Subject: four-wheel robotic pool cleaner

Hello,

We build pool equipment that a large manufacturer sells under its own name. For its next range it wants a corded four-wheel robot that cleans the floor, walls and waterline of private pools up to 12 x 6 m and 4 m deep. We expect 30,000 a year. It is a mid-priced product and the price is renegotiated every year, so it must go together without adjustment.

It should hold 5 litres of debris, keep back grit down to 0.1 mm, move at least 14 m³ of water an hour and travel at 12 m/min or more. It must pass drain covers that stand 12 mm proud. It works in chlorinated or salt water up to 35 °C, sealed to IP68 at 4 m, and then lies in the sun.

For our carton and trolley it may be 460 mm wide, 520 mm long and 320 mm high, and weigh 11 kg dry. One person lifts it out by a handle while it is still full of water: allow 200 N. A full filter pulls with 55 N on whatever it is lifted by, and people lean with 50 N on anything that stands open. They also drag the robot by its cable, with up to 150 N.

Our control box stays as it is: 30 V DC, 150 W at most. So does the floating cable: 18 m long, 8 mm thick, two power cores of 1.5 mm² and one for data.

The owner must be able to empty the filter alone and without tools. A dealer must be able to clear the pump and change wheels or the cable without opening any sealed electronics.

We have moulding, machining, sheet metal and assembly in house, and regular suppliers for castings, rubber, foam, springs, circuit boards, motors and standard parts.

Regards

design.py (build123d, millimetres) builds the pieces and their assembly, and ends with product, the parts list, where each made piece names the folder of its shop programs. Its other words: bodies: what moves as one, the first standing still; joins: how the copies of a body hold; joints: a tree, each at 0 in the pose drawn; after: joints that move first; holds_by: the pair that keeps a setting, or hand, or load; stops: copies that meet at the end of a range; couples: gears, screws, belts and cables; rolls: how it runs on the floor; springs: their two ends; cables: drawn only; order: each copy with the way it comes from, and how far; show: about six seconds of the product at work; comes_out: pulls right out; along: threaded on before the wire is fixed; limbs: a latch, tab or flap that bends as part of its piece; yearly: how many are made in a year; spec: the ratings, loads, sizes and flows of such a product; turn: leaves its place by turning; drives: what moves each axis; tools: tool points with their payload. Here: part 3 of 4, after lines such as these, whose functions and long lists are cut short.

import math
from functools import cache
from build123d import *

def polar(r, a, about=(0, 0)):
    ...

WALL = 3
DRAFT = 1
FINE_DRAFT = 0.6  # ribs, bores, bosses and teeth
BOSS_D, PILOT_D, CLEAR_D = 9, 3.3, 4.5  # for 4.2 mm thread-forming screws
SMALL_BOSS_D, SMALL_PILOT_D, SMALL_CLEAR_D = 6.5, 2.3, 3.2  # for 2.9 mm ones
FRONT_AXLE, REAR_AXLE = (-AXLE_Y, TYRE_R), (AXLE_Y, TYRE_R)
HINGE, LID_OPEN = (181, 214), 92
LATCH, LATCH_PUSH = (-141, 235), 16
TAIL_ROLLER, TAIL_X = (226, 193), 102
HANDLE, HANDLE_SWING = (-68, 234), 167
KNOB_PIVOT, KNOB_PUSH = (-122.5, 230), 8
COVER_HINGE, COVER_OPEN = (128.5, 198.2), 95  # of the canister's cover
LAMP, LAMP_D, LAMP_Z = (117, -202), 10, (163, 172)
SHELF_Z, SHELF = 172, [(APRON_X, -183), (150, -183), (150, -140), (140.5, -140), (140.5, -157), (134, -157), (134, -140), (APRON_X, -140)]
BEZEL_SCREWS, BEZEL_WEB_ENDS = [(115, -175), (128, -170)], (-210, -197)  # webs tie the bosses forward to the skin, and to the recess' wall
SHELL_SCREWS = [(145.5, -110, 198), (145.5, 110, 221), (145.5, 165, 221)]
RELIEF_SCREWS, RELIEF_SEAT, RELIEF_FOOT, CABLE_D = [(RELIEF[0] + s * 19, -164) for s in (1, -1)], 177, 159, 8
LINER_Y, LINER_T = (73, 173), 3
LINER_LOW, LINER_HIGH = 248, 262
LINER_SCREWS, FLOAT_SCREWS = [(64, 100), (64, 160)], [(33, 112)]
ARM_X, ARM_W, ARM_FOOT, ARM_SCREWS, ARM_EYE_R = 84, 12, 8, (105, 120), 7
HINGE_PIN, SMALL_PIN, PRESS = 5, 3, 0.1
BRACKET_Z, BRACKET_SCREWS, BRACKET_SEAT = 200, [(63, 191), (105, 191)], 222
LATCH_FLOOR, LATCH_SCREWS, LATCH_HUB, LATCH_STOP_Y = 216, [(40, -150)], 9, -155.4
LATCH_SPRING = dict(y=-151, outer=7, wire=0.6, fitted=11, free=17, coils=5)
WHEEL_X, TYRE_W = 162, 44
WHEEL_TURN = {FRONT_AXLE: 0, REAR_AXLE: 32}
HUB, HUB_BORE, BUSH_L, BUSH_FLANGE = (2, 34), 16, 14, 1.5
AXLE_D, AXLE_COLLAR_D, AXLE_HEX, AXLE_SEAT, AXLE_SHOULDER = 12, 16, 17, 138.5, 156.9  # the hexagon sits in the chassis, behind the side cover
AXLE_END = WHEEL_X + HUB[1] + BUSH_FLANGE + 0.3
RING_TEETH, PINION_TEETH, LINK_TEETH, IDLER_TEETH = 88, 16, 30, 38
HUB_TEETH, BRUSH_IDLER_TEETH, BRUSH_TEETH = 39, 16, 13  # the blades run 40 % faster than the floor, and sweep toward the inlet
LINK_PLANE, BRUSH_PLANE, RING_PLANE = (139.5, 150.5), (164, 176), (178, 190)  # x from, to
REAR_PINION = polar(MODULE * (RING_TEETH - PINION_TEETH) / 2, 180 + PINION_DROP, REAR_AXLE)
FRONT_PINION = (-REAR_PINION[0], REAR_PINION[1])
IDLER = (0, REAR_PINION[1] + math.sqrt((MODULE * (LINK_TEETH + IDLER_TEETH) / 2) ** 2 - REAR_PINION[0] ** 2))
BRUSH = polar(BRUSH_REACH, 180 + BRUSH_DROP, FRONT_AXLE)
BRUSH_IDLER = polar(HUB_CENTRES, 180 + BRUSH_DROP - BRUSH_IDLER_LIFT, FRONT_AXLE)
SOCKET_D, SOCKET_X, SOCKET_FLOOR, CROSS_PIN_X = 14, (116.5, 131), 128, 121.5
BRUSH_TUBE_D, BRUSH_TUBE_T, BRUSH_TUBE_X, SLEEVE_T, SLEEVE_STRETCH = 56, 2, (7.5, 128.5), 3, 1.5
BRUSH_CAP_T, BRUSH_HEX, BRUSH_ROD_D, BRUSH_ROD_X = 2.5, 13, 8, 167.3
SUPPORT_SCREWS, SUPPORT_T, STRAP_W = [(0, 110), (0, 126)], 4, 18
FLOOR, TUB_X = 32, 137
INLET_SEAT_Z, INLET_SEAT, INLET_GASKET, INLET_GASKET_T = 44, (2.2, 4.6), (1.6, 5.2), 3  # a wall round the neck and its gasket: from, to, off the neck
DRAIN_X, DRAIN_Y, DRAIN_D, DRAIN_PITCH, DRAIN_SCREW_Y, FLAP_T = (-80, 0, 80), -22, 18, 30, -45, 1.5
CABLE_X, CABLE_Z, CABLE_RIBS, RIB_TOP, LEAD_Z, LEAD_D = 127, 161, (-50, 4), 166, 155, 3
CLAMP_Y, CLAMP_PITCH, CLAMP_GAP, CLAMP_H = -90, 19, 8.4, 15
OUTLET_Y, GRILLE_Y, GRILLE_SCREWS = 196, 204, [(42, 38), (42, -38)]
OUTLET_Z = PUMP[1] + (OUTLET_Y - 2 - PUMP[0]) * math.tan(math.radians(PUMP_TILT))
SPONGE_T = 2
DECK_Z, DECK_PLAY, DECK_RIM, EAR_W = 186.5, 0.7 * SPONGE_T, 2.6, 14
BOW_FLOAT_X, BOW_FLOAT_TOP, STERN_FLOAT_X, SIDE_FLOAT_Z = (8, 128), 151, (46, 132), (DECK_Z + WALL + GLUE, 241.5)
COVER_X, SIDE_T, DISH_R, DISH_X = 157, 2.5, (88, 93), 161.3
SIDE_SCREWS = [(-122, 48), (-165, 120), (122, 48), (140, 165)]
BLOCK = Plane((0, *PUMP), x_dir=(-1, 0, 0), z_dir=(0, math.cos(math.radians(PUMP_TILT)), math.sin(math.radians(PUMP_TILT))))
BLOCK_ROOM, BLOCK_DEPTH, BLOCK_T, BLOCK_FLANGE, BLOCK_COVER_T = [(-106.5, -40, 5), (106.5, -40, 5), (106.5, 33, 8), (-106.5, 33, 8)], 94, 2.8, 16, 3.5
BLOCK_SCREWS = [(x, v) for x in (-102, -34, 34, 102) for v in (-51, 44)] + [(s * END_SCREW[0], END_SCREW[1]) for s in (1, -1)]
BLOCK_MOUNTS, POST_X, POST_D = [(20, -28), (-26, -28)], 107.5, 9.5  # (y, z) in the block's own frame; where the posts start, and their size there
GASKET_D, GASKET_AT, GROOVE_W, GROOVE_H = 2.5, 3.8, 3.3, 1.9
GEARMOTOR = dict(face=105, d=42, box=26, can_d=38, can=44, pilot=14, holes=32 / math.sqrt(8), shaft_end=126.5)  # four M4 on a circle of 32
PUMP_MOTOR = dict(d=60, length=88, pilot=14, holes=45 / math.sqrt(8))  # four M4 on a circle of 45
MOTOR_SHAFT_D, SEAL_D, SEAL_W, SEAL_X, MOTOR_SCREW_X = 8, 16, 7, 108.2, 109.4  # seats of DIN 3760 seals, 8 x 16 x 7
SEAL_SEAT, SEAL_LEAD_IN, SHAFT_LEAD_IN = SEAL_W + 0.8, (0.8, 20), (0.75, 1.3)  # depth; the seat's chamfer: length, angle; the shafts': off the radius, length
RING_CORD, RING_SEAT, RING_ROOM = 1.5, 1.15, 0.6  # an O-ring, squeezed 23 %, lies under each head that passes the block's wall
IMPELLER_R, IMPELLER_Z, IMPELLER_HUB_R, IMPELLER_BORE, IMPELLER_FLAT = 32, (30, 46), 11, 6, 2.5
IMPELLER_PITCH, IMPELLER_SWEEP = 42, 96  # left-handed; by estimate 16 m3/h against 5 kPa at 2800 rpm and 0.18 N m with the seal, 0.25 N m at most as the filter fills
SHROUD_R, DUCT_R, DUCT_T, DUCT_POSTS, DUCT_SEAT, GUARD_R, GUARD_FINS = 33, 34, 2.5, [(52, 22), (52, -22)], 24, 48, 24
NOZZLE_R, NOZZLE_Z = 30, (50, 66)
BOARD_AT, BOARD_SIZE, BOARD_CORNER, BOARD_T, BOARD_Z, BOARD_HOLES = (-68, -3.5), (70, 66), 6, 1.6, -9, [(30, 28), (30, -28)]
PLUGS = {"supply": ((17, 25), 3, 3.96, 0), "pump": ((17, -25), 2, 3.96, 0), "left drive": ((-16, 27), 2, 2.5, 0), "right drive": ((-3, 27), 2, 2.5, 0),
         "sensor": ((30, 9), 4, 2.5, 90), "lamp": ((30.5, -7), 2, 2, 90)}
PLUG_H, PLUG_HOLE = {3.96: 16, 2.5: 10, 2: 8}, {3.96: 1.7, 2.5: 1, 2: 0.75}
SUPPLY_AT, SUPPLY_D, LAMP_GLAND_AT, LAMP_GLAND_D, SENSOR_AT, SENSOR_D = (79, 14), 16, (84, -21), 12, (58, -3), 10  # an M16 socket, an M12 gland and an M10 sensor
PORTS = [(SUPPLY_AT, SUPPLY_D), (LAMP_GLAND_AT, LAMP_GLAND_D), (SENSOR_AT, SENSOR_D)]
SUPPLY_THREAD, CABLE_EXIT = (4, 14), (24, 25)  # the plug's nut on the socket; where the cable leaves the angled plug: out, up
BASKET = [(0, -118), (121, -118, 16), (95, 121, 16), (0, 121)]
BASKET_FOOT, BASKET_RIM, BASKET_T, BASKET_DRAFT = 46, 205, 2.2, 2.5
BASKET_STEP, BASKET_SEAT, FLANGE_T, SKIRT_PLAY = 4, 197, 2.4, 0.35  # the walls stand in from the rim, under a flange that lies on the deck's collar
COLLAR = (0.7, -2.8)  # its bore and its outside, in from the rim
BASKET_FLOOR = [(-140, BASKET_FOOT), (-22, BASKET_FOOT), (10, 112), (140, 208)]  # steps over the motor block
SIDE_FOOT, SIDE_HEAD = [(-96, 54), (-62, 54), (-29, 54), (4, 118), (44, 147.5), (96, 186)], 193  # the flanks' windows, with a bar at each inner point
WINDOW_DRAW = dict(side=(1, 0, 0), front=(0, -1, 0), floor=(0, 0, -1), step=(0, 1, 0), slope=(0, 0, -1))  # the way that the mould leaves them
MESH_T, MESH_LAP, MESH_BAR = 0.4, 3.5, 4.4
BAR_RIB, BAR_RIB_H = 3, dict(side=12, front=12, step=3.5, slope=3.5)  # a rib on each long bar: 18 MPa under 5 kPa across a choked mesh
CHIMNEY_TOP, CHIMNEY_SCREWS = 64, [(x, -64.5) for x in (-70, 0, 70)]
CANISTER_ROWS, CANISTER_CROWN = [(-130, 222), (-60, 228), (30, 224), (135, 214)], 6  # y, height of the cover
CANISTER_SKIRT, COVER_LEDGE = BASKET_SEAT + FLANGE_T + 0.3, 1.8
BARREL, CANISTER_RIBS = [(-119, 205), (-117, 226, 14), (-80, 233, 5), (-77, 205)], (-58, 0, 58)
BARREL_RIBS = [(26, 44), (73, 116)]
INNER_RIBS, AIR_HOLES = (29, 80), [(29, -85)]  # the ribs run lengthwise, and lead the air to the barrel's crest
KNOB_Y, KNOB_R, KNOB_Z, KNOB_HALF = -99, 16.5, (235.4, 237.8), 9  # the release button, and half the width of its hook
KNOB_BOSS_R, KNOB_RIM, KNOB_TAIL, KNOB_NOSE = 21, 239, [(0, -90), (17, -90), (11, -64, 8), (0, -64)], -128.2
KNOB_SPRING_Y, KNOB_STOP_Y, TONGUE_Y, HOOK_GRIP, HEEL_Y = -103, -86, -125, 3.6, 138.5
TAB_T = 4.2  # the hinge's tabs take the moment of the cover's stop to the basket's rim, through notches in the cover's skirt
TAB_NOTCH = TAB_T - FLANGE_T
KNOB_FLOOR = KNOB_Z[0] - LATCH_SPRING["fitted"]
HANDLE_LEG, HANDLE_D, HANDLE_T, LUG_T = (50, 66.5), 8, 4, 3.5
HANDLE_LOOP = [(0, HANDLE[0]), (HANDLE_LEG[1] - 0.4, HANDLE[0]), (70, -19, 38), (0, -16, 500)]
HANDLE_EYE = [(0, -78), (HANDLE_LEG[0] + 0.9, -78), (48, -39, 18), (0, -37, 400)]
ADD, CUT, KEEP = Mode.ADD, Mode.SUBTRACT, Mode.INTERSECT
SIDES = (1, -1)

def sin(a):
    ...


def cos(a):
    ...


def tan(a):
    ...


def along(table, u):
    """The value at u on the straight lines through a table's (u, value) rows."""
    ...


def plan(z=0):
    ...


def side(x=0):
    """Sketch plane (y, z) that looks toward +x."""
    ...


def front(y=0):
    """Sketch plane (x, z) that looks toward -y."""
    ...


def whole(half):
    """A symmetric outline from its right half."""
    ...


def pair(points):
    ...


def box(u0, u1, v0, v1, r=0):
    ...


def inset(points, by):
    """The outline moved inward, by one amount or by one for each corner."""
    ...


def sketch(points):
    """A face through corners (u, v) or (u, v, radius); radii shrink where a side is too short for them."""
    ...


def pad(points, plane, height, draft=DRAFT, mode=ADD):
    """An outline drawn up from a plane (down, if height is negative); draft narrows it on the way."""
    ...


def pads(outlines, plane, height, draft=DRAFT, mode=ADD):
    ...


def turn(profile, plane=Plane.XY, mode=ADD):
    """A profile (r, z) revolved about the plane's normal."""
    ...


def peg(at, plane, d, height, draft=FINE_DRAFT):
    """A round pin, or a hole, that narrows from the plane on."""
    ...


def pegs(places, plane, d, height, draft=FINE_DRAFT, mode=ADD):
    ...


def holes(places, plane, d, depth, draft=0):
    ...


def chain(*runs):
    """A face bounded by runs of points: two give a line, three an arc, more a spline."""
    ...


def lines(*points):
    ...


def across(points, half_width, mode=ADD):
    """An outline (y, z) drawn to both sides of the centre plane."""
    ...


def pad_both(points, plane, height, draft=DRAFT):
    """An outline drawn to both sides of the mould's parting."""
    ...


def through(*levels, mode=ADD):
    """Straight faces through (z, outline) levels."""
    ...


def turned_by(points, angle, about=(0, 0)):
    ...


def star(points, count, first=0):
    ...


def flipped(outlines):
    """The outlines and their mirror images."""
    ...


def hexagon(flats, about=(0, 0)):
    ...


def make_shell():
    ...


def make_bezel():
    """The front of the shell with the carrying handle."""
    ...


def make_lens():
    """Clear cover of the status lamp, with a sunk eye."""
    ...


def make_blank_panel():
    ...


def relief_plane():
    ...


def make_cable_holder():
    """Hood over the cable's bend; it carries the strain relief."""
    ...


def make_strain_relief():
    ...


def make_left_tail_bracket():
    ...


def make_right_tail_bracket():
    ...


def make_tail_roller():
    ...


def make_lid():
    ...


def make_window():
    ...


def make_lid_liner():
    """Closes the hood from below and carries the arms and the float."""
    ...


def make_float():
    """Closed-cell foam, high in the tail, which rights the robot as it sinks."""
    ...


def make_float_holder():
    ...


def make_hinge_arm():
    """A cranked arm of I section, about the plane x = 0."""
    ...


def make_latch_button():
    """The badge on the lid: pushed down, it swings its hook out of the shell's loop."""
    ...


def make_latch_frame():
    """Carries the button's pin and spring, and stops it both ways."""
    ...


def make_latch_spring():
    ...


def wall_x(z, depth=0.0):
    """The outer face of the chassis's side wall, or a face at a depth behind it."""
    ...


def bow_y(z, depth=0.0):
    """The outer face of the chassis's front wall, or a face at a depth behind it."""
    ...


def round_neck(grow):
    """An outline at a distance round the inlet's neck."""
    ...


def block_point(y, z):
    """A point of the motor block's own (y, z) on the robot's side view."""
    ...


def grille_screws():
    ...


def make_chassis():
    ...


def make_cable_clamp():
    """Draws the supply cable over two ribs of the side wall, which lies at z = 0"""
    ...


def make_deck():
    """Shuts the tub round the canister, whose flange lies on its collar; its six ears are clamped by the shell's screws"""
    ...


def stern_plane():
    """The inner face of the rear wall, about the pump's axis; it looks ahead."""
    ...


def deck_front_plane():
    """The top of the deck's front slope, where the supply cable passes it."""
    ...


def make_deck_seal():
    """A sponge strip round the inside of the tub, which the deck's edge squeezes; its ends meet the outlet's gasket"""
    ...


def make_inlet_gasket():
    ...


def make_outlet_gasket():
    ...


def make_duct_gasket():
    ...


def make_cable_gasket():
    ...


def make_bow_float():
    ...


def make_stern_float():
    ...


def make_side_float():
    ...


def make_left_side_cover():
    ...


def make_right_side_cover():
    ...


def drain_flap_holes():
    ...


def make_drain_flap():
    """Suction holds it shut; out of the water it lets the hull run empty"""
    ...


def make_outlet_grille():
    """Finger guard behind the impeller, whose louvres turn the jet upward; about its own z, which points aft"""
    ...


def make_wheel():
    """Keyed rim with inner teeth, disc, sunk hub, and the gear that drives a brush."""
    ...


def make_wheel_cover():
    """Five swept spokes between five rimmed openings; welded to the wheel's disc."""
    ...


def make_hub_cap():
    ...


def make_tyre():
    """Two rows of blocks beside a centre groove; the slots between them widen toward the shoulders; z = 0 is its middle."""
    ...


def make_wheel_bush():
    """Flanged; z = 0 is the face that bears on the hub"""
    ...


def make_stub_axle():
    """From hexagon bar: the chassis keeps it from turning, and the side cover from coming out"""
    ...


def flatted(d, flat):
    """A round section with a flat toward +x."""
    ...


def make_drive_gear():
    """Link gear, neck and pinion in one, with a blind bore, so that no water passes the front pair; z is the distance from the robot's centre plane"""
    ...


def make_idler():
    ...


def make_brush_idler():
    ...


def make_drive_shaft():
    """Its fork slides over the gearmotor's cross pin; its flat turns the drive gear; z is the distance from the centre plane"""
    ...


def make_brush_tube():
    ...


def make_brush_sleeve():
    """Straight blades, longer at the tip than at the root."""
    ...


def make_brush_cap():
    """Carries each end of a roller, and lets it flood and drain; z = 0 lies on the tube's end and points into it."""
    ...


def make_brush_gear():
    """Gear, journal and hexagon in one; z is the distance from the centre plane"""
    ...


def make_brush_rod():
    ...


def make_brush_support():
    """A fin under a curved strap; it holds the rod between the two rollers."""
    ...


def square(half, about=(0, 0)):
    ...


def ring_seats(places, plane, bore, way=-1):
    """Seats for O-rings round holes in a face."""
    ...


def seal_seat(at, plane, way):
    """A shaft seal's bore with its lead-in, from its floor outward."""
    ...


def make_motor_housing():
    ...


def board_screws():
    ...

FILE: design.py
def make_motor_cover():
    t, posts = BLOCK_COVER_T, pair(DUCT_POSTS)
    with BuildPart() as cover:
        pad(inset(BLOCK_ROOM, -BLOCK_FLANGE), plan(), t)
        extrude(sketch(inset(BLOCK_ROOM, 0.3)) - sketch(inset(BLOCK_ROOM, 2.3)), 2.5, dir=(0, 0, -1))  # pilots in the housing
        rim = inset(BLOCK_ROOM, -4)
        add(pad(rim, plan(t - 1), 6, DRAFT, Mode.PRIVATE) - pad(inset(rim, 2.4), plan(t - 1), 7, -DRAFT, Mode.PRIVATE))
        pads(flipped([box(34, 36.2, rim[0][1] + 1, rim[2][1] - 1)]), plan(t - 1), 6)
        pegs([(0, 0)], plan(t - 1), SEAL_D + 5.8, SEAL_SEAT + 1)
        pegs(posts, plan(t - 1), BOSS_D + 0.5, DUCT_SEAT - t + 1)
        pegs(board_screws(), plan(1), SMALL_BOSS_D, BOARD_Z - 1)
        seal_seat((0, 0), plan(t), 1)
        holes([(0, 0)], plan(), PUMP_MOTOR["pilot"] + 0.1, t)
        holes(posts, plan(DUCT_SEAT), PILOT_D, t + 1 - DUCT_SEAT, FINE_DRAFT)
        holes(board_screws(), plan(BOARD_Z), SMALL_PILOT_D, 0.5 - BOARD_Z, FINE_DRAFT)
        holes(BLOCK_SCREWS + square(PUMP_MOTOR["holes"]), plan(), CLEAR_D, t)
        ring_seats(square(PUMP_MOTOR["holes"]), plan(t), 4)
        for place, d in PORTS:
            holes([place], plan(), d + 0.2, t)
            ring_seats([place], plan(t), d)
    return cover.part


def make_gasket():
    """O-ring in the housing's groove, as it lies."""
    path = sketch(inset(BLOCK_ROOM, -GASKET_AT)).outer_wire()
    with BuildPart() as ring:
        sweep(Plane(path @ 0, z_dir=path % 0) * Face(Wire.make_circle(GASKET_D / 2)), path)
    return ring.part


def make_gearmotor():
    """Its flange lies on z = 0."""
    g = GEARMOTOR
    end = -g["box"] - g["can"]
    with BuildPart() as motor:
        turn([(0, end - 2), (6, end - 2), (6, end), (g["can_d"] / 2, end, 2), (g["can_d"] / 2, -g["box"]), (g["d"] / 2, -g["box"], 1), (g["d"] / 2, 0, 0.6),
              (g["pilot"] / 2, 0), (g["pilot"] / 2, 2.5), (MOTOR_SHAFT_D / 2 + 0.02, 2.5), (MOTOR_SHAFT_D / 2 + 0.02, -16), (0, -16)])
        pads([box(x - 2.4, x + 2.4, g["can_d"] / 2 - 3, g["can_d"] / 2 + 3) for x in (-6, 6)], plan(end + 4), 1, 0)  # terminals
        holes(square(g["holes"]), plan(), 4, -9)
    return motor.part


def make_gearmotor_shaft():
    r, end = MOTOR_SHAFT_D / 2 - 0.01, GEARMOTOR["shaft_end"] - GEARMOTOR["face"]
    with BuildPart() as shaft:
        turn([(0, -15.9), (r, -15.9), (r, end - SHAFT_LEAD_IN[1]), (r - SHAFT_LEAD_IN[0], end), (0, end)])
        holes([(0, CROSS_PIN_X - GEARMOTOR["face"])], side(-5), SMALL_PIN, 10)
    return shaft.part


def make_pump_motor():
    m = PUMP_MOTOR
    r, end = m["d"] / 2, -m["length"]
    with BuildPart() as motor:
        turn([(0, end - 2), (10, end - 2), (10, end), (r - 1, end, 3), (r - 1, end + 14), (r, end + 14), (r, 0, 1), (m["pilot"] / 2, 0), (m["pilot"] / 2, 2.5),
              (MOTOR_SHAFT_D / 2 + 0.02, 2.5), (MOTOR_SHAFT_D / 2 + 0.02, end + 8), (0, end + 8)])
        pads([turned_by(box(r - 3, r + 4, -3, 3), a) for a in (132, 150)], plan(end + 6), 1, 0)  # terminals
        holes(square(m["holes"]), plan(), 4, -10)
    return motor.part


def make_pump_shaft():
    r, (z0, z1), b = MOTOR_SHAFT_D / 2 - 0.01, IMPELLER_Z, IMPELLER_BORE / 2
    with BuildPart() as shaft:
        turn([(0, 8.1 - PUMP_MOTOR["length"]), (r, 8.1 - PUMP_MOTOR["length"]), (r, z0), (r - SHAFT_LEAD_IN[0], z0 + SHAFT_LEAD_IN[1]), (b, z0 + SHAFT_LEAD_IN[1]), (b, z1 + 9), (b - 0.6, z1 + 9.6), (0, z1 + 9.6)])
        pad(box(IMPELLER_FLAT, 5, -5, 5), plan(z0 + SHAFT_LEAD_IN[1]), 30, 0, CUT)
    return shaft.part


def make_shaft_seal():
    r, bore = SEAL_D / 2 + 0.12, MOTOR_SHAFT_D / 2 - 0.1
    with BuildPart() as seal:
        turn([(bore, 0.3), (bore + 0.8, 0), (r - 0.4, 0), (r, 0.6), (r, SEAL_W), (r - 1.3, SEAL_W), (r - 1.3, 2), (bore + 1.4, 2), (bore + 1.4, 6), (bore, 5.2), (bore + 0.6, 2)])
    return seal.part


def blade_body(below, above, r0, r1):
    """One screw blade, or a body that follows it, between two distances from its middle surface. Turned about +z, it drives the water toward +z."""
    angles = [IMPELLER_SWEEP * k / 6 for k in range(7)]
    level = lambda angle: IMPELLER_Z[0] + 1.7 + IMPELLER_PITCH * angle / 360
    return loft([Plane.XZ.rotated((0, 0, -a)) * sketch(box(r0, r1, level(a) - below, level(a) + above)) for a in angles], mode=Mode.PRIVATE)


def make_impeller():
    (z0, z1), r = IMPELLER_Z, IMPELLER_HUB_R
    with BuildPart() as impeller:
        turn([(0, z0), (r, z0), (r - 0.25, z1), (r - 2.6, z1), (r - 2.8, z0 + WALL), (5.9, z0 + WALL), (5.7, z1), (0, z1)])
        under = blade_body(25, 0, r - 1.5, r + 1) & peg((0, 0), plan(z0), 2 * r + 0.1, z1 - z0, -FINE_DRAFT)  # drafts the hub the other way
        blade = blade_body(1, 1, r - 1.5, IMPELLER_R) + under
        add([blade.rotate(Axis.Z, 120 * k) for k in range(3)])
        loft([plan(z0) * flatted(IMPELLER_BORE + 0.05, IMPELLER_FLAT + 0.03), plan(z1) * flatted(IMPELLER_BORE + 0.4, IMPELLER_FLAT + 0.2)], ruled=True, mode=CUT)
        shaft, (less, long) = MOTOR_SHAFT_D / 2 + 0.03, SHAFT_LEAD_IN
        turn([(0, z0), (shaft, z0), (shaft - less, z0 + long), (0, z0 + long)], mode=CUT)  # clears the shaft's lead-in
    return impeller.part


def in_block_frame(plane):
    """A plane of the robot, in the block's frame."""
    origin = BLOCK.to_local_coords(plane.origin)
    return Plane(origin, z_dir=BLOCK.to_local_coords(plane.origin + plane.z_dir) - origin)


def make_flow_guide():
    """Finger guard, bell mouth, shroud and the nozzle's seat; its end presses a gasket on the chassis's rear wall."""
    r, t, seat, step = DUCT_R, DUCT_T, DUCT_SEAT, NOZZLE_Z[0]
    with BuildPart() as guide:
        turn([(SHROUD_R + 0.3, seat, 4), (GUARD_R, seat), (GUARD_R - 0.1, seat + WALL), (r + t + 0.4, seat + WALL, 2), (r + t - 0.5, 120), (r + 0.7, 120), (r, step), (SHROUD_R, step)])
        for x, y in pair(DUCT_POSTS):
            pad(turned_by(box(r + 5.5, math.hypot(x, y) + 5.5, -5.5, 5.5, 2), math.degrees(math.atan2(y, x))), plan(seat), WALL, 0)
        split(bisect_by=in_block_frame(stern_plane().offset(0.7 * SPONGE_T)), keep=Keep.TOP)
        holes(pair(DUCT_POSTS), plan(seat), CLEAR_D, WALL)
        pads(star(box(GUARD_R - 5.8, GUARD_R - 0.4, -1.2, 1.2), GUARD_FINS, 180 / GUARD_FINS), plan(seat + 0.5), -15)
    return guide.part


def make_nozzle():
    """Four vanes take the swirl out, a cone speeds up the jet. The grille holds it in; without the two, the impeller can be cleaned or drawn from outside."""
    (z0, z1), r, n, hub = NOZZLE_Z, DUCT_R - 0.2, NOZZLE_R, IMPELLER_HUB_R
    outside = [(r, z0), (r - 0.06, z0 + 5), (n + 2.7, z1 + 1), (n + 2.1, 120)]
    with BuildPart() as nozzle:
        turn([*outside, (n + 0.55, 120), (n, z1), (r - 1.7, z0 + 3.5), (r - 1.5, z0)])
        turn([(hub - 2, z0), (hub - 0.2, z0), (hub, z1), (hub - 2.2, z1)])
        cone = turn([(0, z0), (r - 0.7, z0), (r - 0.8, z0 + 4.2), (n + 1.2, z1), (0, z1)], mode=Mode.PRIVATE)
        add([pad(vane, plan(z1), z0 - z1, FINE_DRAFT, Mode.PRIVATE) & cone for vane in star(box(hub - 1.5, r + 1, -1, 1), 4, 45)])
        split(bisect_by=in_block_frame(front(OUTLET_Y)), keep=Keep.TOP)
    return nozzle.part


def make_board():
    w, h = BOARD_SIZE
    with BuildPart() as board:
        with BuildSketch():
            RectangleRounded(w, h, BOARD_CORNER)
            with Locations(*pair(BOARD_HOLES)):
                Circle(SMALL_CLEAR_D / 2, mode=CUT)
            for centre, poles, pitch, angle in PLUGS.values():
                with Locations(*(polar((k - (poles - 1) / 2) * pitch, angle, centre) for k in range(poles))):
                    Circle(PLUG_HOLE[pitch] / 2, mode=CUT)
        extrude(amount=BOARD_T)
    return board.part


# ---------------------------------------------------------------- filter canister

def basket_body(depth=0.0):
    walls = pad(inset(whole(BASKET), BASKET_STEP + depth - tan(BASKET_DRAFT)), plan(BASKET_RIM + 1), -170, BASKET_DRAFT, Mode.PRIVATE)
    return walls & across(inset([*BASKET_FLOOR, (BASKET_FLOOR[-1][0], 240), (BASKET_FLOOR[0][0], 240)], depth), 140, Mode.PRIVATE)


def basket_wall(a, b, depth):
    """The plane at a depth behind the wall whose rim runs from a to b; it looks outward."""
    run = (Vector(*b[:2]) - Vector(*a[:2])).normalized()
    out = Vector(run.Y, -run.X)
    return Plane(Vector(*a[:2], BASKET_RIM) - out * (BASKET_STEP + depth), x_dir=run, z_dir=out * cos(BASKET_DRAFT) - Vector(0, 0, sin(BASKET_DRAFT)))


def panes(half_at, v0, v1, before=1.5, beyond=1.5):
    """Five windows side by side between the levels v0 and v1, the outline round them, and the ribs of their bars, which run on past both levels."""
    inner, outer, gap = min(half_at) / 5, 3 * min(half_at) / 5, MESH_BAR / 2
    last = [(outer + gap, v0), (half_at[0], v0), (half_at[1], v1), (outer + gap, v1)]
    return ([box(gap - inner, inner - gap, v0, v1), *flipped([box(inner + gap, outer - gap, v0, v1), last])], whole([(0, v0), *last[1:3], (0, v1)]),
            flipped([box(u - BAR_RIB / 2, u + BAR_RIB / 2, v0 - before, v1 + beyond) for u in (inner, outer)]))


@cache
def filter_walls():
    """For each wall with mesh: its inner plane, which looks outward, its windows, the outline round them, and its ribs."""
    walls = {}
    plane = basket_wall(BASKET[1], BASKET[2], BASKET_T)
    on_wall = lambda y, z: tuple(plane.to_local_coords(plane.intersect(Axis((0, y, z), (1, 0, 0))).center()))[:2]
    strip = lambda y0, y1, more=0: [on_wall(y0, along(SIDE_FOOT, y0) - more / 3), on_wall(y1, along(SIDE_FOOT, y1) - more / 3), on_wall(y1, SIDE_HEAD + more), on_wall(y0, SIDE_HEAD + more)]
    first, *bars, last = [y for y, _ in SIDE_FOOT]
    edges = [first, *(y + s * MESH_BAR / 2 for y in bars for s in (-1, 1)), last]
    outline = [on_wall(*p) for p in (SIDE_FOOT[0], *SIDE_FOOT[2:4], SIDE_FOOT[-1], (last, SIDE_HEAD), (first, SIDE_HEAD))]
    walls["side"] = (plane, [strip(*span) for span in zip(edges[::2], edges[1::2])], outline, [strip(y - BAR_RIB / 2, y + BAR_RIB / 2, 5) for y in bars])
    walls["front"] = (basket_wall(BASKET[0], BASKET[1], BASKET_T), *panes((99, 99.5), SIDE_FOOT[0][1] - BASKET_RIM, SIDE_HEAD - BASKET_RIM, beyond=5))
    floor = inset([*BASKET_FLOOR, (BASKET_FLOOR[-1][0], 240), (BASKET_FLOOR[0][0], 240)], BASKET_T)
    for name, k, half_at, span in (("floor", 0, (95, 92), (83, 109)), ("step", 1, (92, 91), (5, 68)), ("slope", 2, (91, 82), (5, 120, -3.5))):
        start, run = Vector(0, *floor[k][:2]), (Vector(0, *floor[k + 1][:2]) - Vector(0, *floor[k][:2])).normalized()
        walls[name] = (Plane(start, x_dir=(-1, 0, 0), z_dir=(0, run.Z, -run.Y)), *panes(half_at, *span))
    return walls


def mesh_outline(name):
    return inset(filter_walls()[name][2], -MESH_LAP)


def mesh_panel(name):
    """Polyester mesh of 100 micron; the basket is moulded over its edges."""
    with BuildPart() as panel:
        pad(mesh_outline(name), plan(), MESH_T, 0)
    return panel.part


def mesh_places(name):
    """Where the copies of a panel lie, flush with the basket's inside."""
    plane = filter_walls()[name][0]
    other = Plane(Vector(-plane.origin.X, plane.origin.Y, plane.origin.Z), x_dir=(-plane.x_dir.X, plane.x_dir.Y, 0), z_dir=(plane.z_dir.X, -plane.z_dir.Y, -plane.z_dir.Z))
    return [plane.location, other.offset(-MESH_T).location] if name == "side" else [plane.location]


def make_side_mesh():
    return mesh_panel("side")


def make_front_mesh():
    return mesh_panel("front")


def make_floor_mesh():
    return mesh_panel("floor")


def make_step_mesh():
    return mesh_panel("step")


def make_slope_mesh():
    return mesh_panel("slope")


def chimney(grow=0.0):
    return round_neck(0.3 + grow)


def drawn_out(outline, plane, draw, height, grow):
    """An outline on a wall, drawn to a height over it along the way that the mould leaves, and grown on the way."""
    return loft([plane * sketch(outline), Pos(draw * (height / draw.dot(plane.z_dir))) * (plane * sketch(inset(outline, -grow)))], ruled=True, mode=Mode.PRIVATE)


def cover_back():
    """The rear wall (y, z) of the opened cover."""
    y = BASKET[-1][1] + SKIRT_PLAY + BASKET_T
    return turned_by([(y, CANISTER_SKIRT), (y - 20 * tan(DRAFT), CANISTER_SKIRT + 20)], -COVER_OPEN, COVER_HINGE)


def make_basket():
    rim, top, edge, (x0, x1) = whole(BASKET), BASKET_SEAT + FLANGE_T, -SKIRT_PLAY - BASKET_T, HANDLE_LEG
    under = lambda depth: (BASKET_SEAT - (depth - COLLAR[0]) * tan(DRAFT), inset(rim, depth))
    tab_back = [(BASKET[-1][1] - 1, top), (HEEL_Y - 1, top), (COVER_HINGE[0], BASKET_SEAT + TAB_T), (BASKET[-1][1] - 1, BASKET_SEAT + TAB_T)]
    within_collar = pad(inset(rim, COLLAR[0] + 0.5), plan(BASKET_SEAT + 1), -170, FINE_DRAFT, Mode.PRIVATE)
    with BuildPart() as basket:
        add(basket_body())
        split(bisect_by=plan(top - 1), keep=Keep.BOTTOM)
        # flange, and the rim that the cover's skirt goes over
        through(under(BASKET_STEP + 1.2), under(edge), (top, inset(rim, edge)))
        pad(inset(rim, -0.1), plan(top), BASKET_RIM - top, 4)
        pad(inset(rim, BASKET_T), plan(top), BASKET_RIM - top, -DRAFT, CUT)
        add(basket_body(BASKET_T), mode=CUT)
        # tongue for the button's hook; tabs of the hinge, each with its knuckle and a heel that stops the cover
        pad(box(-KNOB_HALF - 4, KNOB_HALF + 4, TONGUE_Y, BASKET[0][1] + edge + 0.5, 0.5), plan(top), -FLANGE_T, 0)
        pads(flipped([box(x0 + 0.4, x1 - 0.4, BASKET[-1][1] - edge - 0.5, HEEL_Y)]), plan(top), -FLANGE_T, 0)
        pads(flipped([box(x0 + 0.4, x1 - 0.4, HEEL_Y - 2.4, HEEL_Y)]), plan(top), along(cover_back(), HEEL_Y) - top, FINE_DRAFT)
        for s in SIDES:
            pad(tab_back, side(s * (x0 + 0.4)), s * (x1 - x0 - 0.8), 0)
            pegs([COVER_HINGE], side(s * (x0 + 0.4)), HANDLE_D - 1, s * (x1 - x0 - 0.8), 0)
        holes([COVER_HINGE], side(-80), SMALL_PIN + 0.3, 160)
        # chimney over the inlet's neck
        pad(chimney(BASKET_T), plan(BASKET_FOOT + 1), CHIMNEY_TOP - BASKET_FOOT - 1)
        pegs(CHIMNEY_SCREWS, plan(BASKET_FOOT + 1), SMALL_BOSS_D + 0.5, CHIMNEY_TOP - BASKET_FOOT - 1)
        pad(chimney(), plan(BASKET_FOOT), CHIMNEY_TOP - BASKET_FOOT, DRAFT, CUT)
        pad(chimney(1.3), plan(BASKET_FOOT), 1.5, 45, CUT)
        holes(CHIMNEY_SCREWS, plan(CHIMNEY_TOP), SMALL_PILOT_D, -14, FINE_DRAFT)
        # windows, the ribs of their bars, and the room of the mesh
        for name, (plane, windows, _, bars) in filter_walls().items():
            draw, both = Vector(WINDOW_DRAW[name]), lambda shapes: shapes + [shape.mirror(Plane.YZ) for shape in shapes if name == "side"]
            cuts = [drawn_out(window, plane.offset(MESH_T / 2), draw, BASKET_T, 0.3) for window in windows]
            add(both([*cuts, pad(mesh_outline(name), plane.offset(-0.2), MESH_T + 0.2, 0, Mode.PRIVATE)]), mode=CUT)
            if name in BAR_RIB_H:
                add(both([drawn_out(bar, plane.offset(BASKET_T - 0.5), draw, BAR_RIB_H[name] + 0.5, -0.3) & within_collar for bar in bars]))
    return basket.part


def inlet_flap_outline():
    (x0, y0, _), _, (x1, _, _), _ = chimney(BASKET_T)
    return box(x0, x1, y0, CHIMNEY_SCREWS[0][1] + 6, 5)


def make_inlet_flap():
    """Lifts in the flow and turns it up the front wall, where it starts the swirl; falls shut when the pump stops"""
    with BuildPart() as flap:
        pad(inlet_flap_outline(), plan(CHIMNEY_TOP), FLAP_T, 0)
        holes(CHIMNEY_SCREWS, plan(CHIMNEY_TOP), SMALL_CLEAR_D, FLAP_T)
    return flap.part


@cache
def canister_dome(depth=0.0):
    arch = lambda y, z: front(y) * chain([(-130, z - CANISTER_CROWN), (0, z), (130, z - CANISTER_CROWN)], *lines((130, z - CANISTER_CROWN), (130, 180), (-130, 180), (-130, z - CANISTER_CROWN)))
    with BuildPart() as dome:
        loft([arch(y, z - depth) for y, z in CANISTER_ROWS])
    return dome.part


def canister_cover_body(depth=0.0):
    walls = pad(inset(whole(BASKET), depth - BASKET_T - SKIRT_PLAY), plan(CANISTER_SKIRT - depth), 45, DRAFT, Mode.PRIVATE)
    barrel = across(inset(BARREL, depth), 128, Mode.PRIVATE)
    return walls & (canister_dome(depth) + barrel)


def knob_tail(depth=0.0):
    """The hollow tail of the boss round the button."""
    return pad(inset(whole(KNOB_TAIL), depth), plan(215), KNOB_RIM - 0.6 - depth - 215, 2, Mode.PRIVATE)


def make_canister_cover():
    (y, z), (x0, x1), (hinge_y, hinge_z), (pivot_y, pivot_z) = HANDLE, HANDLE_LEG, COVER_HINGE, KNOB_PIVOT
    back, bow, centre, well_d = BASKET[-1][1] + 1, BASKET[0][1] - 1, (0, KNOB_Y), 2 * KNOB_R + 2.2
    lug = [(y - 6.5, 215), (y + 6.5, 215), (y + 4.6, z + 4.6, 4.4), (y - 4.6, z + 4.6, 4.4)]
    ear = [(back, CANISTER_SKIRT), (hinge_y - 4, CANISTER_SKIRT), (hinge_y - 4, hinge_z - 4, 3.5), (hinge_y + 4, hinge_z - 4, 3.5), (hinge_y + 4, hinge_z + 4, 3), (back, hinge_z + 12)]
    cheek = [(bow, CANISTER_SKIRT), (KNOB_NOSE + 0.2, CANISTER_SKIRT), (KNOB_NOSE + 0.7, pivot_z + 1, 8), (pivot_y + 2, KNOB_RIM - 0.3, 8), (bow + 6, KNOB_RIM - 0.3), (bow + 6, 222), (bow, 222)]
    pushed = turned_by([(v, KNOB_Z[0]) for v in (KNOB_Y, KNOB_STOP_Y)], -KNOB_PUSH, KNOB_PIVOT)
    with BuildPart() as cover:
        add(canister_cover_body())
        for x in CANISTER_RIBS:
            add(pad(box(x - 2.2, x + 2.2, y + 8, BASKET[-1][1] - 1, 2), plan(205), 28, DRAFT, Mode.PRIVATE) & canister_dome(-2.2))
        pads(flipped([box(*span, -80.5, -78) for span in BARREL_RIBS]), plan(222), 14.5)
        # lugs for the pins of the handle and of the hinge; notches for the basket's tabs
        for u0, u1 in ((s * a, s * b) for s in SIDES for a, b in ((x0 - 0.15 - LUG_T, x0 - 0.15), (x1 + 0.15, x1 + 0.15 + LUG_T))):
            add(pad(box(u0, u1, y - 9, y + 9), plan(223), 20, FINE_DRAFT, Mode.PRIVATE) & across(lug, 100, Mode.PRIVATE))
            for way in SIDES:
                add(pad(box(u0, u1, back - 2, hinge_y + 6), plan(CANISTER_SKIRT + 0.9), way * 12, FINE_DRAFT, Mode.PRIVATE) & across(ear, 100, Mode.PRIVATE))
        holes([HANDLE, COVER_HINGE], side(-80), SMALL_PIN - PRESS, 160)
        pads(flipped([box(x0, x1, BASKET[-1][1] - 1, hinge_y)]), plan(CANISTER_SKIRT), TAB_NOTCH, 3, CUT)
        # boss round the button with its tail, the cheeks that carry its pin, and the rib that its hook rests on
        pegs([centre], plan(215), 2 * KNOB_BOSS_R + 0.8, KNOB_RIM - 215, DRAFT)
        add(knob_tail())
        for outline in flipped([box(KNOB_HALF + 0.3, KNOB_HALF + 3.6, KNOB_NOSE - 2, bow + 8)]):
            add(pad(outline, plan(CANISTER_SKIRT), 42, 0.52, Mode.PRIVATE) & across(cheek, 20, Mode.PRIVATE))
        pad(box(-1.1, 1.1, TONGUE_Y - 0.35, bow), plan(CANISTER_SKIRT), 12)
        # inside: a ledge all round that shuts on the basket's rim, ribs against the suction, holes that let the air out
        over_ledge = pad(inset(whole(BASKET), COVER_LEDGE), plan(BASKET_RIM - 1), 40, DRAFT, Mode.PRIVATE)
        room = canister_cover_body(BASKET_T) & (over_ledge + pad(box(-150, 150, -150, 150), plan(BASKET_RIM), -20, 0, Mode.PRIVATE))
        add((room + knob_tail(BASKET_T)) - peg(centre, plan(KNOB_FLOOR - BASKET_T), well_d + 2 * BASKET_T - 0.4, 20, -DRAFT), mode=CUT)
        for x in (s * u for s in SIDES for u in INNER_RIBS):
            add(pad(box(x - 0.6, x + 0.6, BARREL[2][0], back), plan(BASKET_RIM + 2), 25, -FINE_DRAFT, Mode.PRIVATE) & canister_cover_body(1))
        holes(pair(AIR_HOLES), plan(225), 2.5, 15)
        # the button's well is shut against the filter; in it the seat of the spring and the button's stop
        holes([centre], plan(KNOB_FLOOR), well_d - 0.3, 20, -FINE_DRAFT)
        pad(box(-KNOB_HALF - 0.55, KNOB_HALF + 0.55, KNOB_NOSE - 2, KNOB_Y), plan(KNOB_FLOOR), 20, -0.52, CUT)
        pegs([(0, KNOB_SPRING_Y)], plan(KNOB_FLOOR), 4.4, 2.5, 8)
        pad(box(-4, 4, KNOB_STOP_Y - 1.8, KNOB_STOP_Y), plan(KNOB_FLOOR), along(pushed, KNOB_STOP_Y) - KNOB_FLOOR, FINE_DRAFT)
        holes([KNOB_PIVOT], side(-15), SMALL_PIN - PRESS, 30)
    return cover.part


def make_canister_knob():
    """The round release button: pressed down, it swings its hook from under the basket's tongue. The hook lies under the pin, so that the load does not open it."""
    (under, top), (y, z), hook, leg = KNOB_Z, KNOB_PIVOT, BASKET_SEAT - 0.2, TONGUE_Y - 0.4
    tip, foot, root = TONGUE_Y + HOOK_GRIP, hook - 6.3, KNOB_Y - KNOB_R + 3
    with BuildPart() as knob:
        pad_both(box(KNOB_Y - KNOB_R - 2, KNOB_Y + KNOB_R + 2, under, top), side(), KNOB_R + 1, FINE_DRAFT)
        pegs([(0, KNOB_Y)], plan(under - 1), 2 * KNOB_R, 5, 0, KEEP)
        pad_both([(root, top), (y + 1.5, top, 8), (KNOB_NOSE, z - 1, 8), (KNOB_NOSE, foot, 1), (leg - 0.2, foot), (tip, hook - 0.9), (tip, hook), (leg, hook), (leg, z - 1), (y + 2.5, under), (root, under)],
                 side(), KNOB_HALF, FINE_DRAFT)
        for w, v in ((9, -5), (11, 0), (9, 5)):
            pad_both(box(KNOB_Y + v - 0.8, KNOB_Y + v + 0.8, top - 1, top + 0.7, 0.5), side(), w, FINE_DRAFT)
        pegs([(0, KNOB_SPRING_Y)], plan(under + 0.5), 4.4, -3, 8)
        for s in SIDES:
            pegs([KNOB_PIVOT], side(), 7.5, s * KNOB_HALF)
        for s in SIDES:
            holes([KNOB_PIVOT], side(s * KNOB_HALF), SMALL_PIN + 0.42, -s * KNOB_HALF, FINE_DRAFT)
    return knob.part


def make_canister_handle():
    z, (x0, x1) = HANDLE[1], HANDLE_LEG
    with BuildPart() as handle:
        pad_both(whole(HANDLE_LOOP), plan(z), HANDLE_T / 2, 12)
        for s in SIDES:
            pad(whole(HANDLE_EYE), plan(z), s * HANDLE_T, -12, CUT)
        for s in SIDES:
            pegs([HANDLE], side(s * x0), HANDLE_D, s * (x1 - x0), 0)
        holes([HANDLE], side(-80), SMALL_PIN + 0.3, 160)
    return handle.part


# ---------------------------------------------------------------- bought parts

def screw(d, length, head_d, head_h, point):
    with BuildPart() as part:
        turn([(0, -length), (max(d / 2 - point / 2, 0.3) if point > 1 else d / 2 - point, -length), (d / 2, point - length), (d / 2, 0), (head_d / 2, 0), (head_d / 2, head_h, 0.55 * head_h), (0, head_h)])
        pads([box(-0.27 * head_d, 0.27 * head_d, -0.1 * d, 0.1 * d), box(-0.1 * d, 0.1 * d, -0.27 * head_d, 0.27 * head_d)], plan(head_h), -0.55 * head_h, 0, CUT)
    return part.part


def make_tapping_screw(d, length):
    return screw(d, length, 1.9 * d, 0.83 * d, 0.8 * d)


def make_pan_screw(d, length):
    return screw(d, length, *{4: (8, 3.1), 5: (9.5, 3.7)}[d], 0.12 * d)


def make_flanged_screw():
    """ISO 7380-2, M4 x 12."""
    with BuildPart() as part:
        turn([(0, -12), (1.5, -12), (2, -11.5), (2, 0), (4.7, 0), (4.7, 0.8), (3.6, 0.8), (3.1, 2.2, 1.5), (0, 2.2)])
        pad(hexagon(2.5), plan(2.2), -1.4, 0, CUT)
    return part.part


def make_o_ring(bore):
    with BuildPart() as ring:
        Torus((bore + RING_CORD) / 2, RING_CORD / 2)
    return ring.part


def make_washer(bore, d, t):
    with BuildPart() as washer:
        turn(box(bore / 2, d / 2, 0, t))
    return washer.part


def make_spring_pin(d, length):
    with BuildPart() as pin:
        turn([(0.3 * d, 0), (0.4 * d, 0), (d / 2, 0.2 * d), (d / 2, length - 0.2 * d), (0.4 * d, length), (0.3 * d, length)])
    return pin.part


def make_dowel(d, length):
    """The knurl at one end, 0.3 over the diameter, bites into the outer lug and is not drawn"""
    with BuildPart() as pin:
        turn([(0, 0), (0.4 * d, 0), (d / 2, 0.1 * d), (d / 2, length - 0.1 * d), (0.4 * d, length), (0, length)])
    return pin.part


def make_nut(d, flats, height, collar=0.0):
    with BuildPart() as nut:
        pad(hexagon(flats), plan(), height, 0)
        if collar:
            pegs([(0, 0)], plan(height), flats - 0.6, collar, 20)
        holes([(0, 0)], plan(), d, height + collar)
    return nut.part


def make_lamp_gland():
    r, flats, height = LAMP_GLAND_D / 2, 15, 22
    with BuildPart() as gland:
        turn([(0, -8), (r, -8), (r, 0), (r + 3.2, 0), (r + 3.2, 1.2), (0.45 * flats, 1.2), (0.45 * flats, 6.5), (0.56 * flats, 6.5), (0.56 * flats, height, 4), (0, height)])
        pad(hexagon(flats), plan(), 4.5, 0)
        holes([(0, 0)], plan(-8), LEAD_D, height + 8)
    return gland.part


def make_supply_socket():
    """Its contacts are potted, so that water in a damaged cable stops here. Its flange lies on z = 0."""
    r, top = SUPPLY_D / 2, SUPPLY_THREAD[1]
    with BuildPart() as socket:
        turn([(0, -8), (r, -8), (r, 0), (r + 3.5, 0), (r + 3.5, 2.5), (r, 2.5), (r, top - 0.6), (r - 0.6, top), (5, top), (5, top - 8), (0, top - 8)])
    return socket.part


def make_cable_plug():
    """Moulded on the floating cable after the strain relief, its holder and the cable's gasket are threaded on; in the socket's frame."""
    r, (foot, top), (out, up) = SUPPLY_D / 2, SUPPLY_THREAD, CABLE_EXIT
    with BuildPart() as plug:
        turn([(0, top - 7.5), (4.9, top - 7.5), (4.9, top), (r, top), (r, foot), (r + 2.5, foot, 0.8), (r + 2.5, top + 3, 1), (r, top + 3), (r, up + 7, 3), (0, up + 7)])
        pegs([(0, up)], side(), CABLE_D + 5, out, 2)
        holes([(0, up)], side(out), CABLE_D, -10)
    return plug.part


def make_pressure_sensor():
    """Its flange lies on z = 0; the water reaches it through the port in the head."""
    r = SENSOR_D / 2
    with BuildPart() as sensor:
        pad(hexagon(14), plan(), 6, 0)
        turn([(0, -12), (r - 0.6, -12), (r, -11.4), (r, 0), (r + 3.5, 0), (r + 3.5, 1.5), (0, 1.5)])
        holes([(0, 0)], plan(6), 3, -3)
    return sensor.part


def make_status_lamp():
    """With the sealed plug of its lead under it, which a hand reaches through the arch over the brushes."""
    foot = LEAD_Z - LAMP_Z[0] - 3.5
    with BuildPart() as lamp:
        turn([(0, foot), (4.5, foot, 1), (4.5, -4), (7, -4), (7, 0), (LAMP_D / 2, 0), (LAMP_D / 2, LAMP_Z[1] - LAMP_Z[0], 3), (0, LAMP_Z[1] - LAMP_Z[0])])
    return lamp.part


def make_desiccant():
    with BuildPart() as bag:
        pad(box(-24, 24, -12, 12, 3), plan(), 8, 12)
    return bag.part


def make_plug(poles, pitch):
    """A keyed header with its plug in it."""
    w, d = pitch * poles / 2 + 0.8, 1.1 * pitch
    with BuildPart() as plug:
        pad(box(-w, w, -d, d), plan(), 0.7 * PLUG_H[pitch], 0)
        pad(box(0.7 - w, w - 0.7, 0.7 - d, d - 0.7), plan(), PLUG_H[pitch], 0)
        pad(box(-1, 1, d - 1, d + 0.6), plan(3), PLUG_H[pitch] - 4, 0)
    return plug.part


# ---------------------------------------------------------------- places

UP, DOWN, AFT, AHEAD = (0, 0, 1), (0, 0, -1), (0, 1, 0), (0, -1, 0)
AXLES, PINIONS, HANDS = (FRONT_AXLE, REAR_AXLE), (FRONT_PINION, REAR_PINION), {1: "left", -1: "right"}
BOARD = BLOCK.location * Pos(*BOARD_AT, BOARD_Z) * Rot(180, 0, 0)

CLAMP = Plane((-wall_x(CABLE_Z, WALL + 0.01), CLAMP_Y, CABLE_Z), x_dir=AFT, z_dir=(1, 0, tan(FINE_DRAFT))).location


def at(point, way=UP):
    return Plane(point, z_dir=way).location


def outboard(s, axis, x=0.0, angle=0.0):
    """On an axis (y, z), at x on side s, with its own z pointing outboard."""
    return Plane((s * x, *axis), x_dir=(0, s, 0), z_dir=(s, 0, 0)).location * Rot(0, 0, angle)


def in_block(x, y, z, way=UP):
    return BLOCK.location * at((x, y, z), way)


def gearmotor_place(s):
    return Plane((s * GEARMOTOR["face"], *REAR_PINION), x_dir=BLOCK.z_dir.cross(Vector(s, 0, 0)), z_dir=(s, 0, 0)).location


def plug_place(name):
    (x, y), _, _, angle = PLUGS[name]
    return BOARD * Pos(x, y, BOARD_T) * Rot(0, 0, angle)


@cache
def mesh_angles(s):
    """How each gear of a side stands, so that all teeth are in mesh."""
    bearing = lambda a, b: math.degrees(math.atan2(b[1] - a[1], s * (b[0] - a[0])))

    def next_gear(a, angle, count, b, other):
        return bearing(a, b) + 180 + 180 / other + (bearing(a, b) - angle) * count / other

    def ring(axle, pinion, angle):
        exact, pitch = bearing(axle, pinion) + (angle - bearing(axle, pinion)) * PINION_TEETH / RING_TEETH, 360 / RING_TEETH
        return exact + round((WHEEL_TURN[axle] - exact) / pitch) * pitch

    angles = {REAR_PINION: 90}
    angles[IDLER] = next_gear(REAR_PINION, angles[REAR_PINION], LINK_TEETH, IDLER, IDLER_TEETH)
    angles[FRONT_PINION] = next_gear(IDLER, angles[IDLER], IDLER_TEETH, FRONT_PINION, LINK_TEETH)
    angles |= {axle: ring(axle, pinion, angles[pinion]) for axle, pinion in zip(AXLES, PINIONS)}
    angles[BRUSH_IDLER] = next_gear(FRONT_AXLE, angles[FRONT_AXLE], HUB_TEETH, BRUSH_IDLER, BRUSH_IDLER_TEETH)
    angles[BRUSH] = next_gear(BRUSH_IDLER, angles[BRUSH_IDLER], BRUSH_IDLER_TEETH, BRUSH, BRUSH_TEETH)
    return angles


def turning(axes, x=0.0):
    """Places on the axes of the left side, then of the right, each turned into mesh."""
    return [outboard(s, axis, x, mesh_angles(s)[axis]) for s in SIDES for axis in axes]


def fixed(axes, x):
    return [outboard(s, axis, x) for s in SIDES for axis in axes]


if __name__ == "__main__":
    wheel, wheel_cover, tyre, hub_cap, bush, axle = make_wheel(), make_wheel_cover(), make_tyre(), make_hub_cap(), make_wheel_bush(), make_stub_axle()
    drive_gear, idler, brush_idler, brush_gear, drive_shaft = make_drive_gear(), make_idler(), make_brush_idler(), make_brush_gear(), make_drive_shaft()
    tube, sleeve, brush_cap, arm, roller = make_brush_tube(), make_brush_sleeve(), make_brush_cap(), make_hinge_arm(), make_tail_roller()
    gearmotor, gearmotor_shaft, seal, drain_flap, side_mesh = make_gearmotor(), make_gearmotor_shaft(), make_shaft_seal(), make_drain_flap(), make_side_mesh()
    long_screw, short_screw, small_screw = make_tapping_screw(4.2, 16), make_tapping_screw(4.2, 13), make_tapping_screw(2.9, 9.5)
    arm_screw, m4x12, m5x12 = make_tapping_screw(4.2, 19), make_flanged_screw(), make_pan_screw(5, 12)
    screw_ring, washer_4, washer_5 = make_o_ring(4), make_washer(4.3, 12, 1), make_washer(5.3, 15, 1.2)
    hinge_pin, roller_pin, long_pin, cross_pin = make_dowel(HINGE_PIN, 20), make_dowel(SMALL_PIN, 14), make_dowel(SMALL_PIN, 24), make_spring_pin(SMALL_PIN, SOCKET_D)
    bow_float, stern_float, side_float = make_bow_float(), make_stern_float(), make_side_float()
    small_plug, spring = make_plug(2, 2.5), make_latch_spring()
    wheels, over = turning(AXLES, WHEEL_X), Rot(180, 0, 0)
    motor_screws = [gearmotor_place(s) * Pos(x, y, MOTOR_SCREW_X - GEARMOTOR["face"]) for s in SIDES for x, y in square(GEARMOTOR["holes"])]
    motor_screws += [in_block(x, y, BLOCK_COVER_T) for x, y in square(PUMP_MOTOR["holes"])]
    retainers = fixed([BRUSH_IDLER], BRUSH_PLANE[1] + 0.3)

    assembly = Compound(children=[
        make_chassis(),  # Chassis-1
        make_left_side_cover(),  # Left side cover-1
        make_right_side_cover(),  # Right side cover-1
        *[place * long_screw for place in fixed(SIDE_SCREWS, COVER_X + SIDE_T)],  # Side screw
        *[Pos(x, DRAIN_Y, FLOOR - FLAP_T) * drain_flap for x in DRAIN_X],  # Drain flap
        *[at((x + u, DRAIN_Y + v, FLOOR - FLAP_T), DOWN) * small_screw for x in DRAIN_X for u, v in drain_flap_holes()],  # Drain screw
        Plane((0, GRILLE_Y + WALL, OUTLET_Z), x_dir=(-1, 0, 0), z_dir=AFT).location * make_outlet_grille(),  # Outlet grille-1
        *[at((x, GRILLE_Y + WALL, z), AFT) * short_screw for x, z in grille_screws()],  # Grille screw
        CLAMP * make_cable_clamp(),  # Cable clamp-1
        *[CLAMP * at((0, s * CLAMP_PITCH / 2, -WALL - 0.02), DOWN) * long_screw for s in SIDES],  # Clamp screw
        make_deck(),  # Deck-1
        make_deck_seal(),  # Deck seal-1
        Pos(0, 0, INLET_SEAT_Z) * make_inlet_gasket(),  # Inlet gasket-1
        stern_plane().location * make_outlet_gasket(),  # Outlet gasket-1
        Pos(0, 0, DECK_Z + WALL) * make_duct_gasket(),  # Duct gasket-1
        deck_front_plane().location * make_cable_gasket(),  # Cable gasket-1
        *[Pos(x, 0, 0) * bow_float for x in (0, -sum(BOW_FLOAT_X))],  # Bow float
        *[Pos(x, 0, 0) * stern_float for x in (0, -sum(STERN_FLOAT_X))],  # Stern float
        *[place * side_float for place in (Pos(), Pos(0, 0, sum(SIDE_FLOAT_Z)) * Rot(0, 180, 0))],  # Side float

        make_shell(),  # Shell-1
        *[at((x, y, z - WALL), DOWN) * long_screw for x, y, z in pair(SHELL_SCREWS)],  # Shell screw
        make_bezel(),  # Bezel-1
        *[at((x, y, SHELF_Z), DOWN) * long_screw for x, y in pair(BEZEL_SCREWS)],  # Bezel screw
        make_lens(),  # Lens-1
        make_blank_panel(),  # Blank panel-1
        Pos(*LAMP, LAMP_Z[0]) * make_status_lamp(),  # Status lamp-1
        make_cable_holder(),  # Cable holder-1
        *[Pos(x, y, RELIEF_SEAT + WALL) * short_screw for x, y in RELIEF_SCREWS],  # Holder screw
        relief_plane().location * make_strain_relief(),  # Strain relief-1
        make_left_tail_bracket(),  # Left tail bracket-1
        make_right_tail_bracket(),  # Right tail bracket-1
        *[at((x, y, BRACKET_SEAT - WALL), DOWN) * short_screw for x, y in pair(BRACKET_SCREWS)],  # Bracket screw
        *[place * roller for place in fixed([TAIL_ROLLER], TAIL_X)],  # Tail roller
        *[place * roller_pin for place in fixed([TAIL_ROLLER], TAIL_X - 7)],  # Roller pin
        *[place * hinge_pin for place in fixed([HINGE], ARM_X - 10)],  # Hinge pin

        make_lid(),  # Lid-1
        make_window(),  # Window-1
        make_lid_liner(),  # Lid liner-1
        *[at((x, y, LINER_HIGH), DOWN) * short_screw for x, y in pair(LINER_SCREWS)],  # Liner screw
        make_float(),  # Float-1
        make_float_holder(),  # Float holder-1
        *[at((x, y, LINER_HIGH - LINER_T), DOWN) * long_screw for x, y in pair(FLOAT_SCREWS)],  # Float screw
        *[Pos(s * ARM_X, 0, 0) * arm for s in SIDES],  # Hinge arm
        *[at((s * ARM_X, y, LINER_LOW - ARM_FOOT), DOWN) * arm_screw for s in SIDES for y in ARM_SCREWS],  # Arm screw
        make_latch_button(),  # Latch button-1
        make_latch_frame(),  # Latch frame-1
        Pos(0, LATCH_SPRING["y"], LATCH_FLOOR + 2.5) * spring,  # Latch spring-1
        outboard(1, LATCH, -12) * long_pin,  # Latch pin-1
        *[at((x, y, LATCH_FLOOR), DOWN) * small_screw for x, y in pair(LATCH_SCREWS)],  # Latch screw

        *[place * wheel for place in wheels],  # Wheel
        *[place * wheel_cover for place in wheels],  # Wheel cover
        *[place * Pos(0, 0, TYRE_W / 2) * tyre for place in wheels],  # Tyre
        *[place * hub_cap for place in wheels],  # Hub cap
        *[place * end * bush for place in wheels for end in (Pos(0, 0, HUB[0]) * over, Pos(0, 0, HUB[1]))],  # Wheel bush
        *[place * axle for place in fixed(AXLES, AXLE_SEAT)],  # Stub axle
        *[place * washer_5 for place in fixed(AXLES, AXLE_END)],  # Axle washer
        *[place * Pos(0, 0, 1.2) * m5x12 for place in fixed(AXLES, AXLE_END)],  # Axle screw
        *[place * drive_gear for place in turning(PINIONS)],  # Drive gear
        *[place * idler for place in turning([IDLER], LINK_PLANE[0])],  # Idler
        *[place * drive_shaft for place in turning([REAR_PINION])],  # Drive shaft
        *[place * at((-SOCKET_D / 2, 0, 0), (1, 0, 0)) * cross_pin for place in turning([REAR_PINION], CROSS_PIN_X)],  # Cross pin

        *[place * brush_idler for place in turning([BRUSH_IDLER], BRUSH_PLANE[0])],  # Brush idler
        *[place * brush_gear for place in turning([BRUSH])],  # Brush gear
        *[place * tube for place in turning([BRUSH])],  # Brush tube
        *[place * sleeve for place in turning([BRUSH])],  # Brush sleeve
        *[place * end * brush_cap for place in turning([BRUSH]) for end in (Pos(0, 0, BRUSH_TUBE_X[0]), Pos(0, 0, BRUSH_TUBE_X[1]) * over)],  # Brush cap
        outboard(1, BRUSH) * make_brush_rod(),  # Brush rod-1
        *[place * washer_4 for place in fixed([BRUSH], BRUSH_ROD_X)],  # Rod washer
        *[place * make_pan_screw(4, 10) for place in fixed([BRUSH], BRUSH_ROD_X + 1)],  # Rod screw
        *[place * washer_4 for place in retainers],  # Idler washer
        *[place * Pos(0, 0, 1) * short_screw for place in retainers],  # Idler screw
        make_brush_support(),  # Brush support-1
        *[at((x, bow_y(z, WALL + 0.05), z), AFT) * short_screw for x, z in SUPPORT_SCREWS],  # Support screw

        BLOCK.location * make_motor_housing(),  # Motor housing-1
        BLOCK.location * make_motor_cover(),  # Motor cover-1
        BLOCK.location * Pos(0, 0, -GROOVE_H / 2) * make_gasket(),  # Housing O-ring-1
        *[in_block(x, y, BLOCK_COVER_T) * long_screw for x, y in BLOCK_SCREWS],  # Housing screw
        *[outboard(s, p, wall_x(p[1]) + 0.04) * long_screw for s in SIDES for p in (block_point(*q) for q in BLOCK_MOUNTS)],  # Mount screw
        *[gearmotor_place(s) * gearmotor for s in SIDES],  # Gearmotor
        *[place * gearmotor_shaft for place in turning([REAR_PINION], GEARMOTOR["face"])],  # Gearmotor shaft
        BLOCK.location * make_pump_motor(),  # Pump motor-1
        BLOCK.location * make_pump_shaft(),  # Pump shaft-1
        *[place * Pos(0, 0, -RING_SEAT / 2) * screw_ring for place in motor_screws],  # Screw O-ring
        *[place * m4x12 for place in motor_screws],  # Motor screw
        *[place * seal for place in [*fixed([REAR_PINION], SEAL_X), in_block(0, 0, BLOCK_COVER_T)]],  # Shaft seal
        BLOCK.location * make_impeller(),  # Impeller-1
        in_block(0, 0, IMPELLER_Z[1]) * make_nut(6, 10, 5.2, 1.8),  # Impeller nut-1
        BLOCK.location * make_flow_guide(),  # Flow guide-1
        *[in_block(x, y, DUCT_SEAT + WALL) * long_screw for x, y in pair(DUCT_POSTS)],  # Guide screw
        BLOCK.location * make_nozzle(),  # Nozzle-1
        BOARD * make_board(),  # Board-1
        *[BOARD * Pos(x, y, BOARD_T) * small_screw for x, y in pair(BOARD_HOLES)],  # Board screw
        plug_place("supply") * make_plug(3, 3.96),  # Supply plug-1
        plug_place("pump") * make_plug(2, 3.96),  # Pump plug-1
        *[plug_place(name) * small_plug for name in ("left drive", "right drive")],  # Lead plug
        plug_place("lamp") * make_plug(2, 2),  # Lamp plug-1
        plug_place("sensor") * make_plug(4, 2.5),  # Sensor plug-1
        in_block(*SUPPLY_AT, BLOCK_COVER_T) * make_supply_socket(),  # Supply socket-1
        in_block(*SUPPLY_AT, BLOCK_COVER_T - RING_SEAT / 2) * make_o_ring(SUPPLY_D),  # Socket O-ring-1
        in_block(*SUPPLY_AT, 0, DOWN) * make_nut(SUPPLY_D, 22, 4),  # Socket nut-1
        BLOCK.location * Pos(*SUPPLY_AT, BLOCK_COVER_T) * make_cable_plug(),  # Cable plug-1
        in_block(*LAMP_GLAND_AT, BLOCK_COVER_T) * make_lamp_gland(),  # Lamp gland-1
        in_block(*LAMP_GLAND_AT, BLOCK_COVER_T - RING_SEAT / 2) * make_o_ring(LAMP_GLAND_D),  # Gland O-ring-1
        in_block(*LAMP_GLAND_AT, 0, DOWN) * make_nut(LAMP_GLAND_D, 17, 4),  # Lamp gland nut-1
        in_block(*SENSOR_AT, BLOCK_COVER_T - RING_SEAT / 2) * make_o_ring(SENSOR_D),  # Sensor O-ring-1
        in_block(*SENSOR_AT, BLOCK_COVER_T) * make_pressure_sensor(),  # Pressure sensor-1
        in_block(*SENSOR_AT, 0, DOWN) * make_nut(SENSOR_D, 16, 5),  # Sensor nut-1
        BLOCK.location * Pos(66, BLOCK_ROOM[2][1] - 70 * tan(FINE_DRAFT) - 0.03, -70) * Rot(90 - FINE_DRAFT, 0, 0) * make_desiccant(),  # Desiccant-1

        make_basket(),  # Basket-1
        *[place * side_mesh for place in mesh_places("side")],  # Side mesh
        mesh_places("front")[0] * make_front_mesh(),  # Front mesh-1
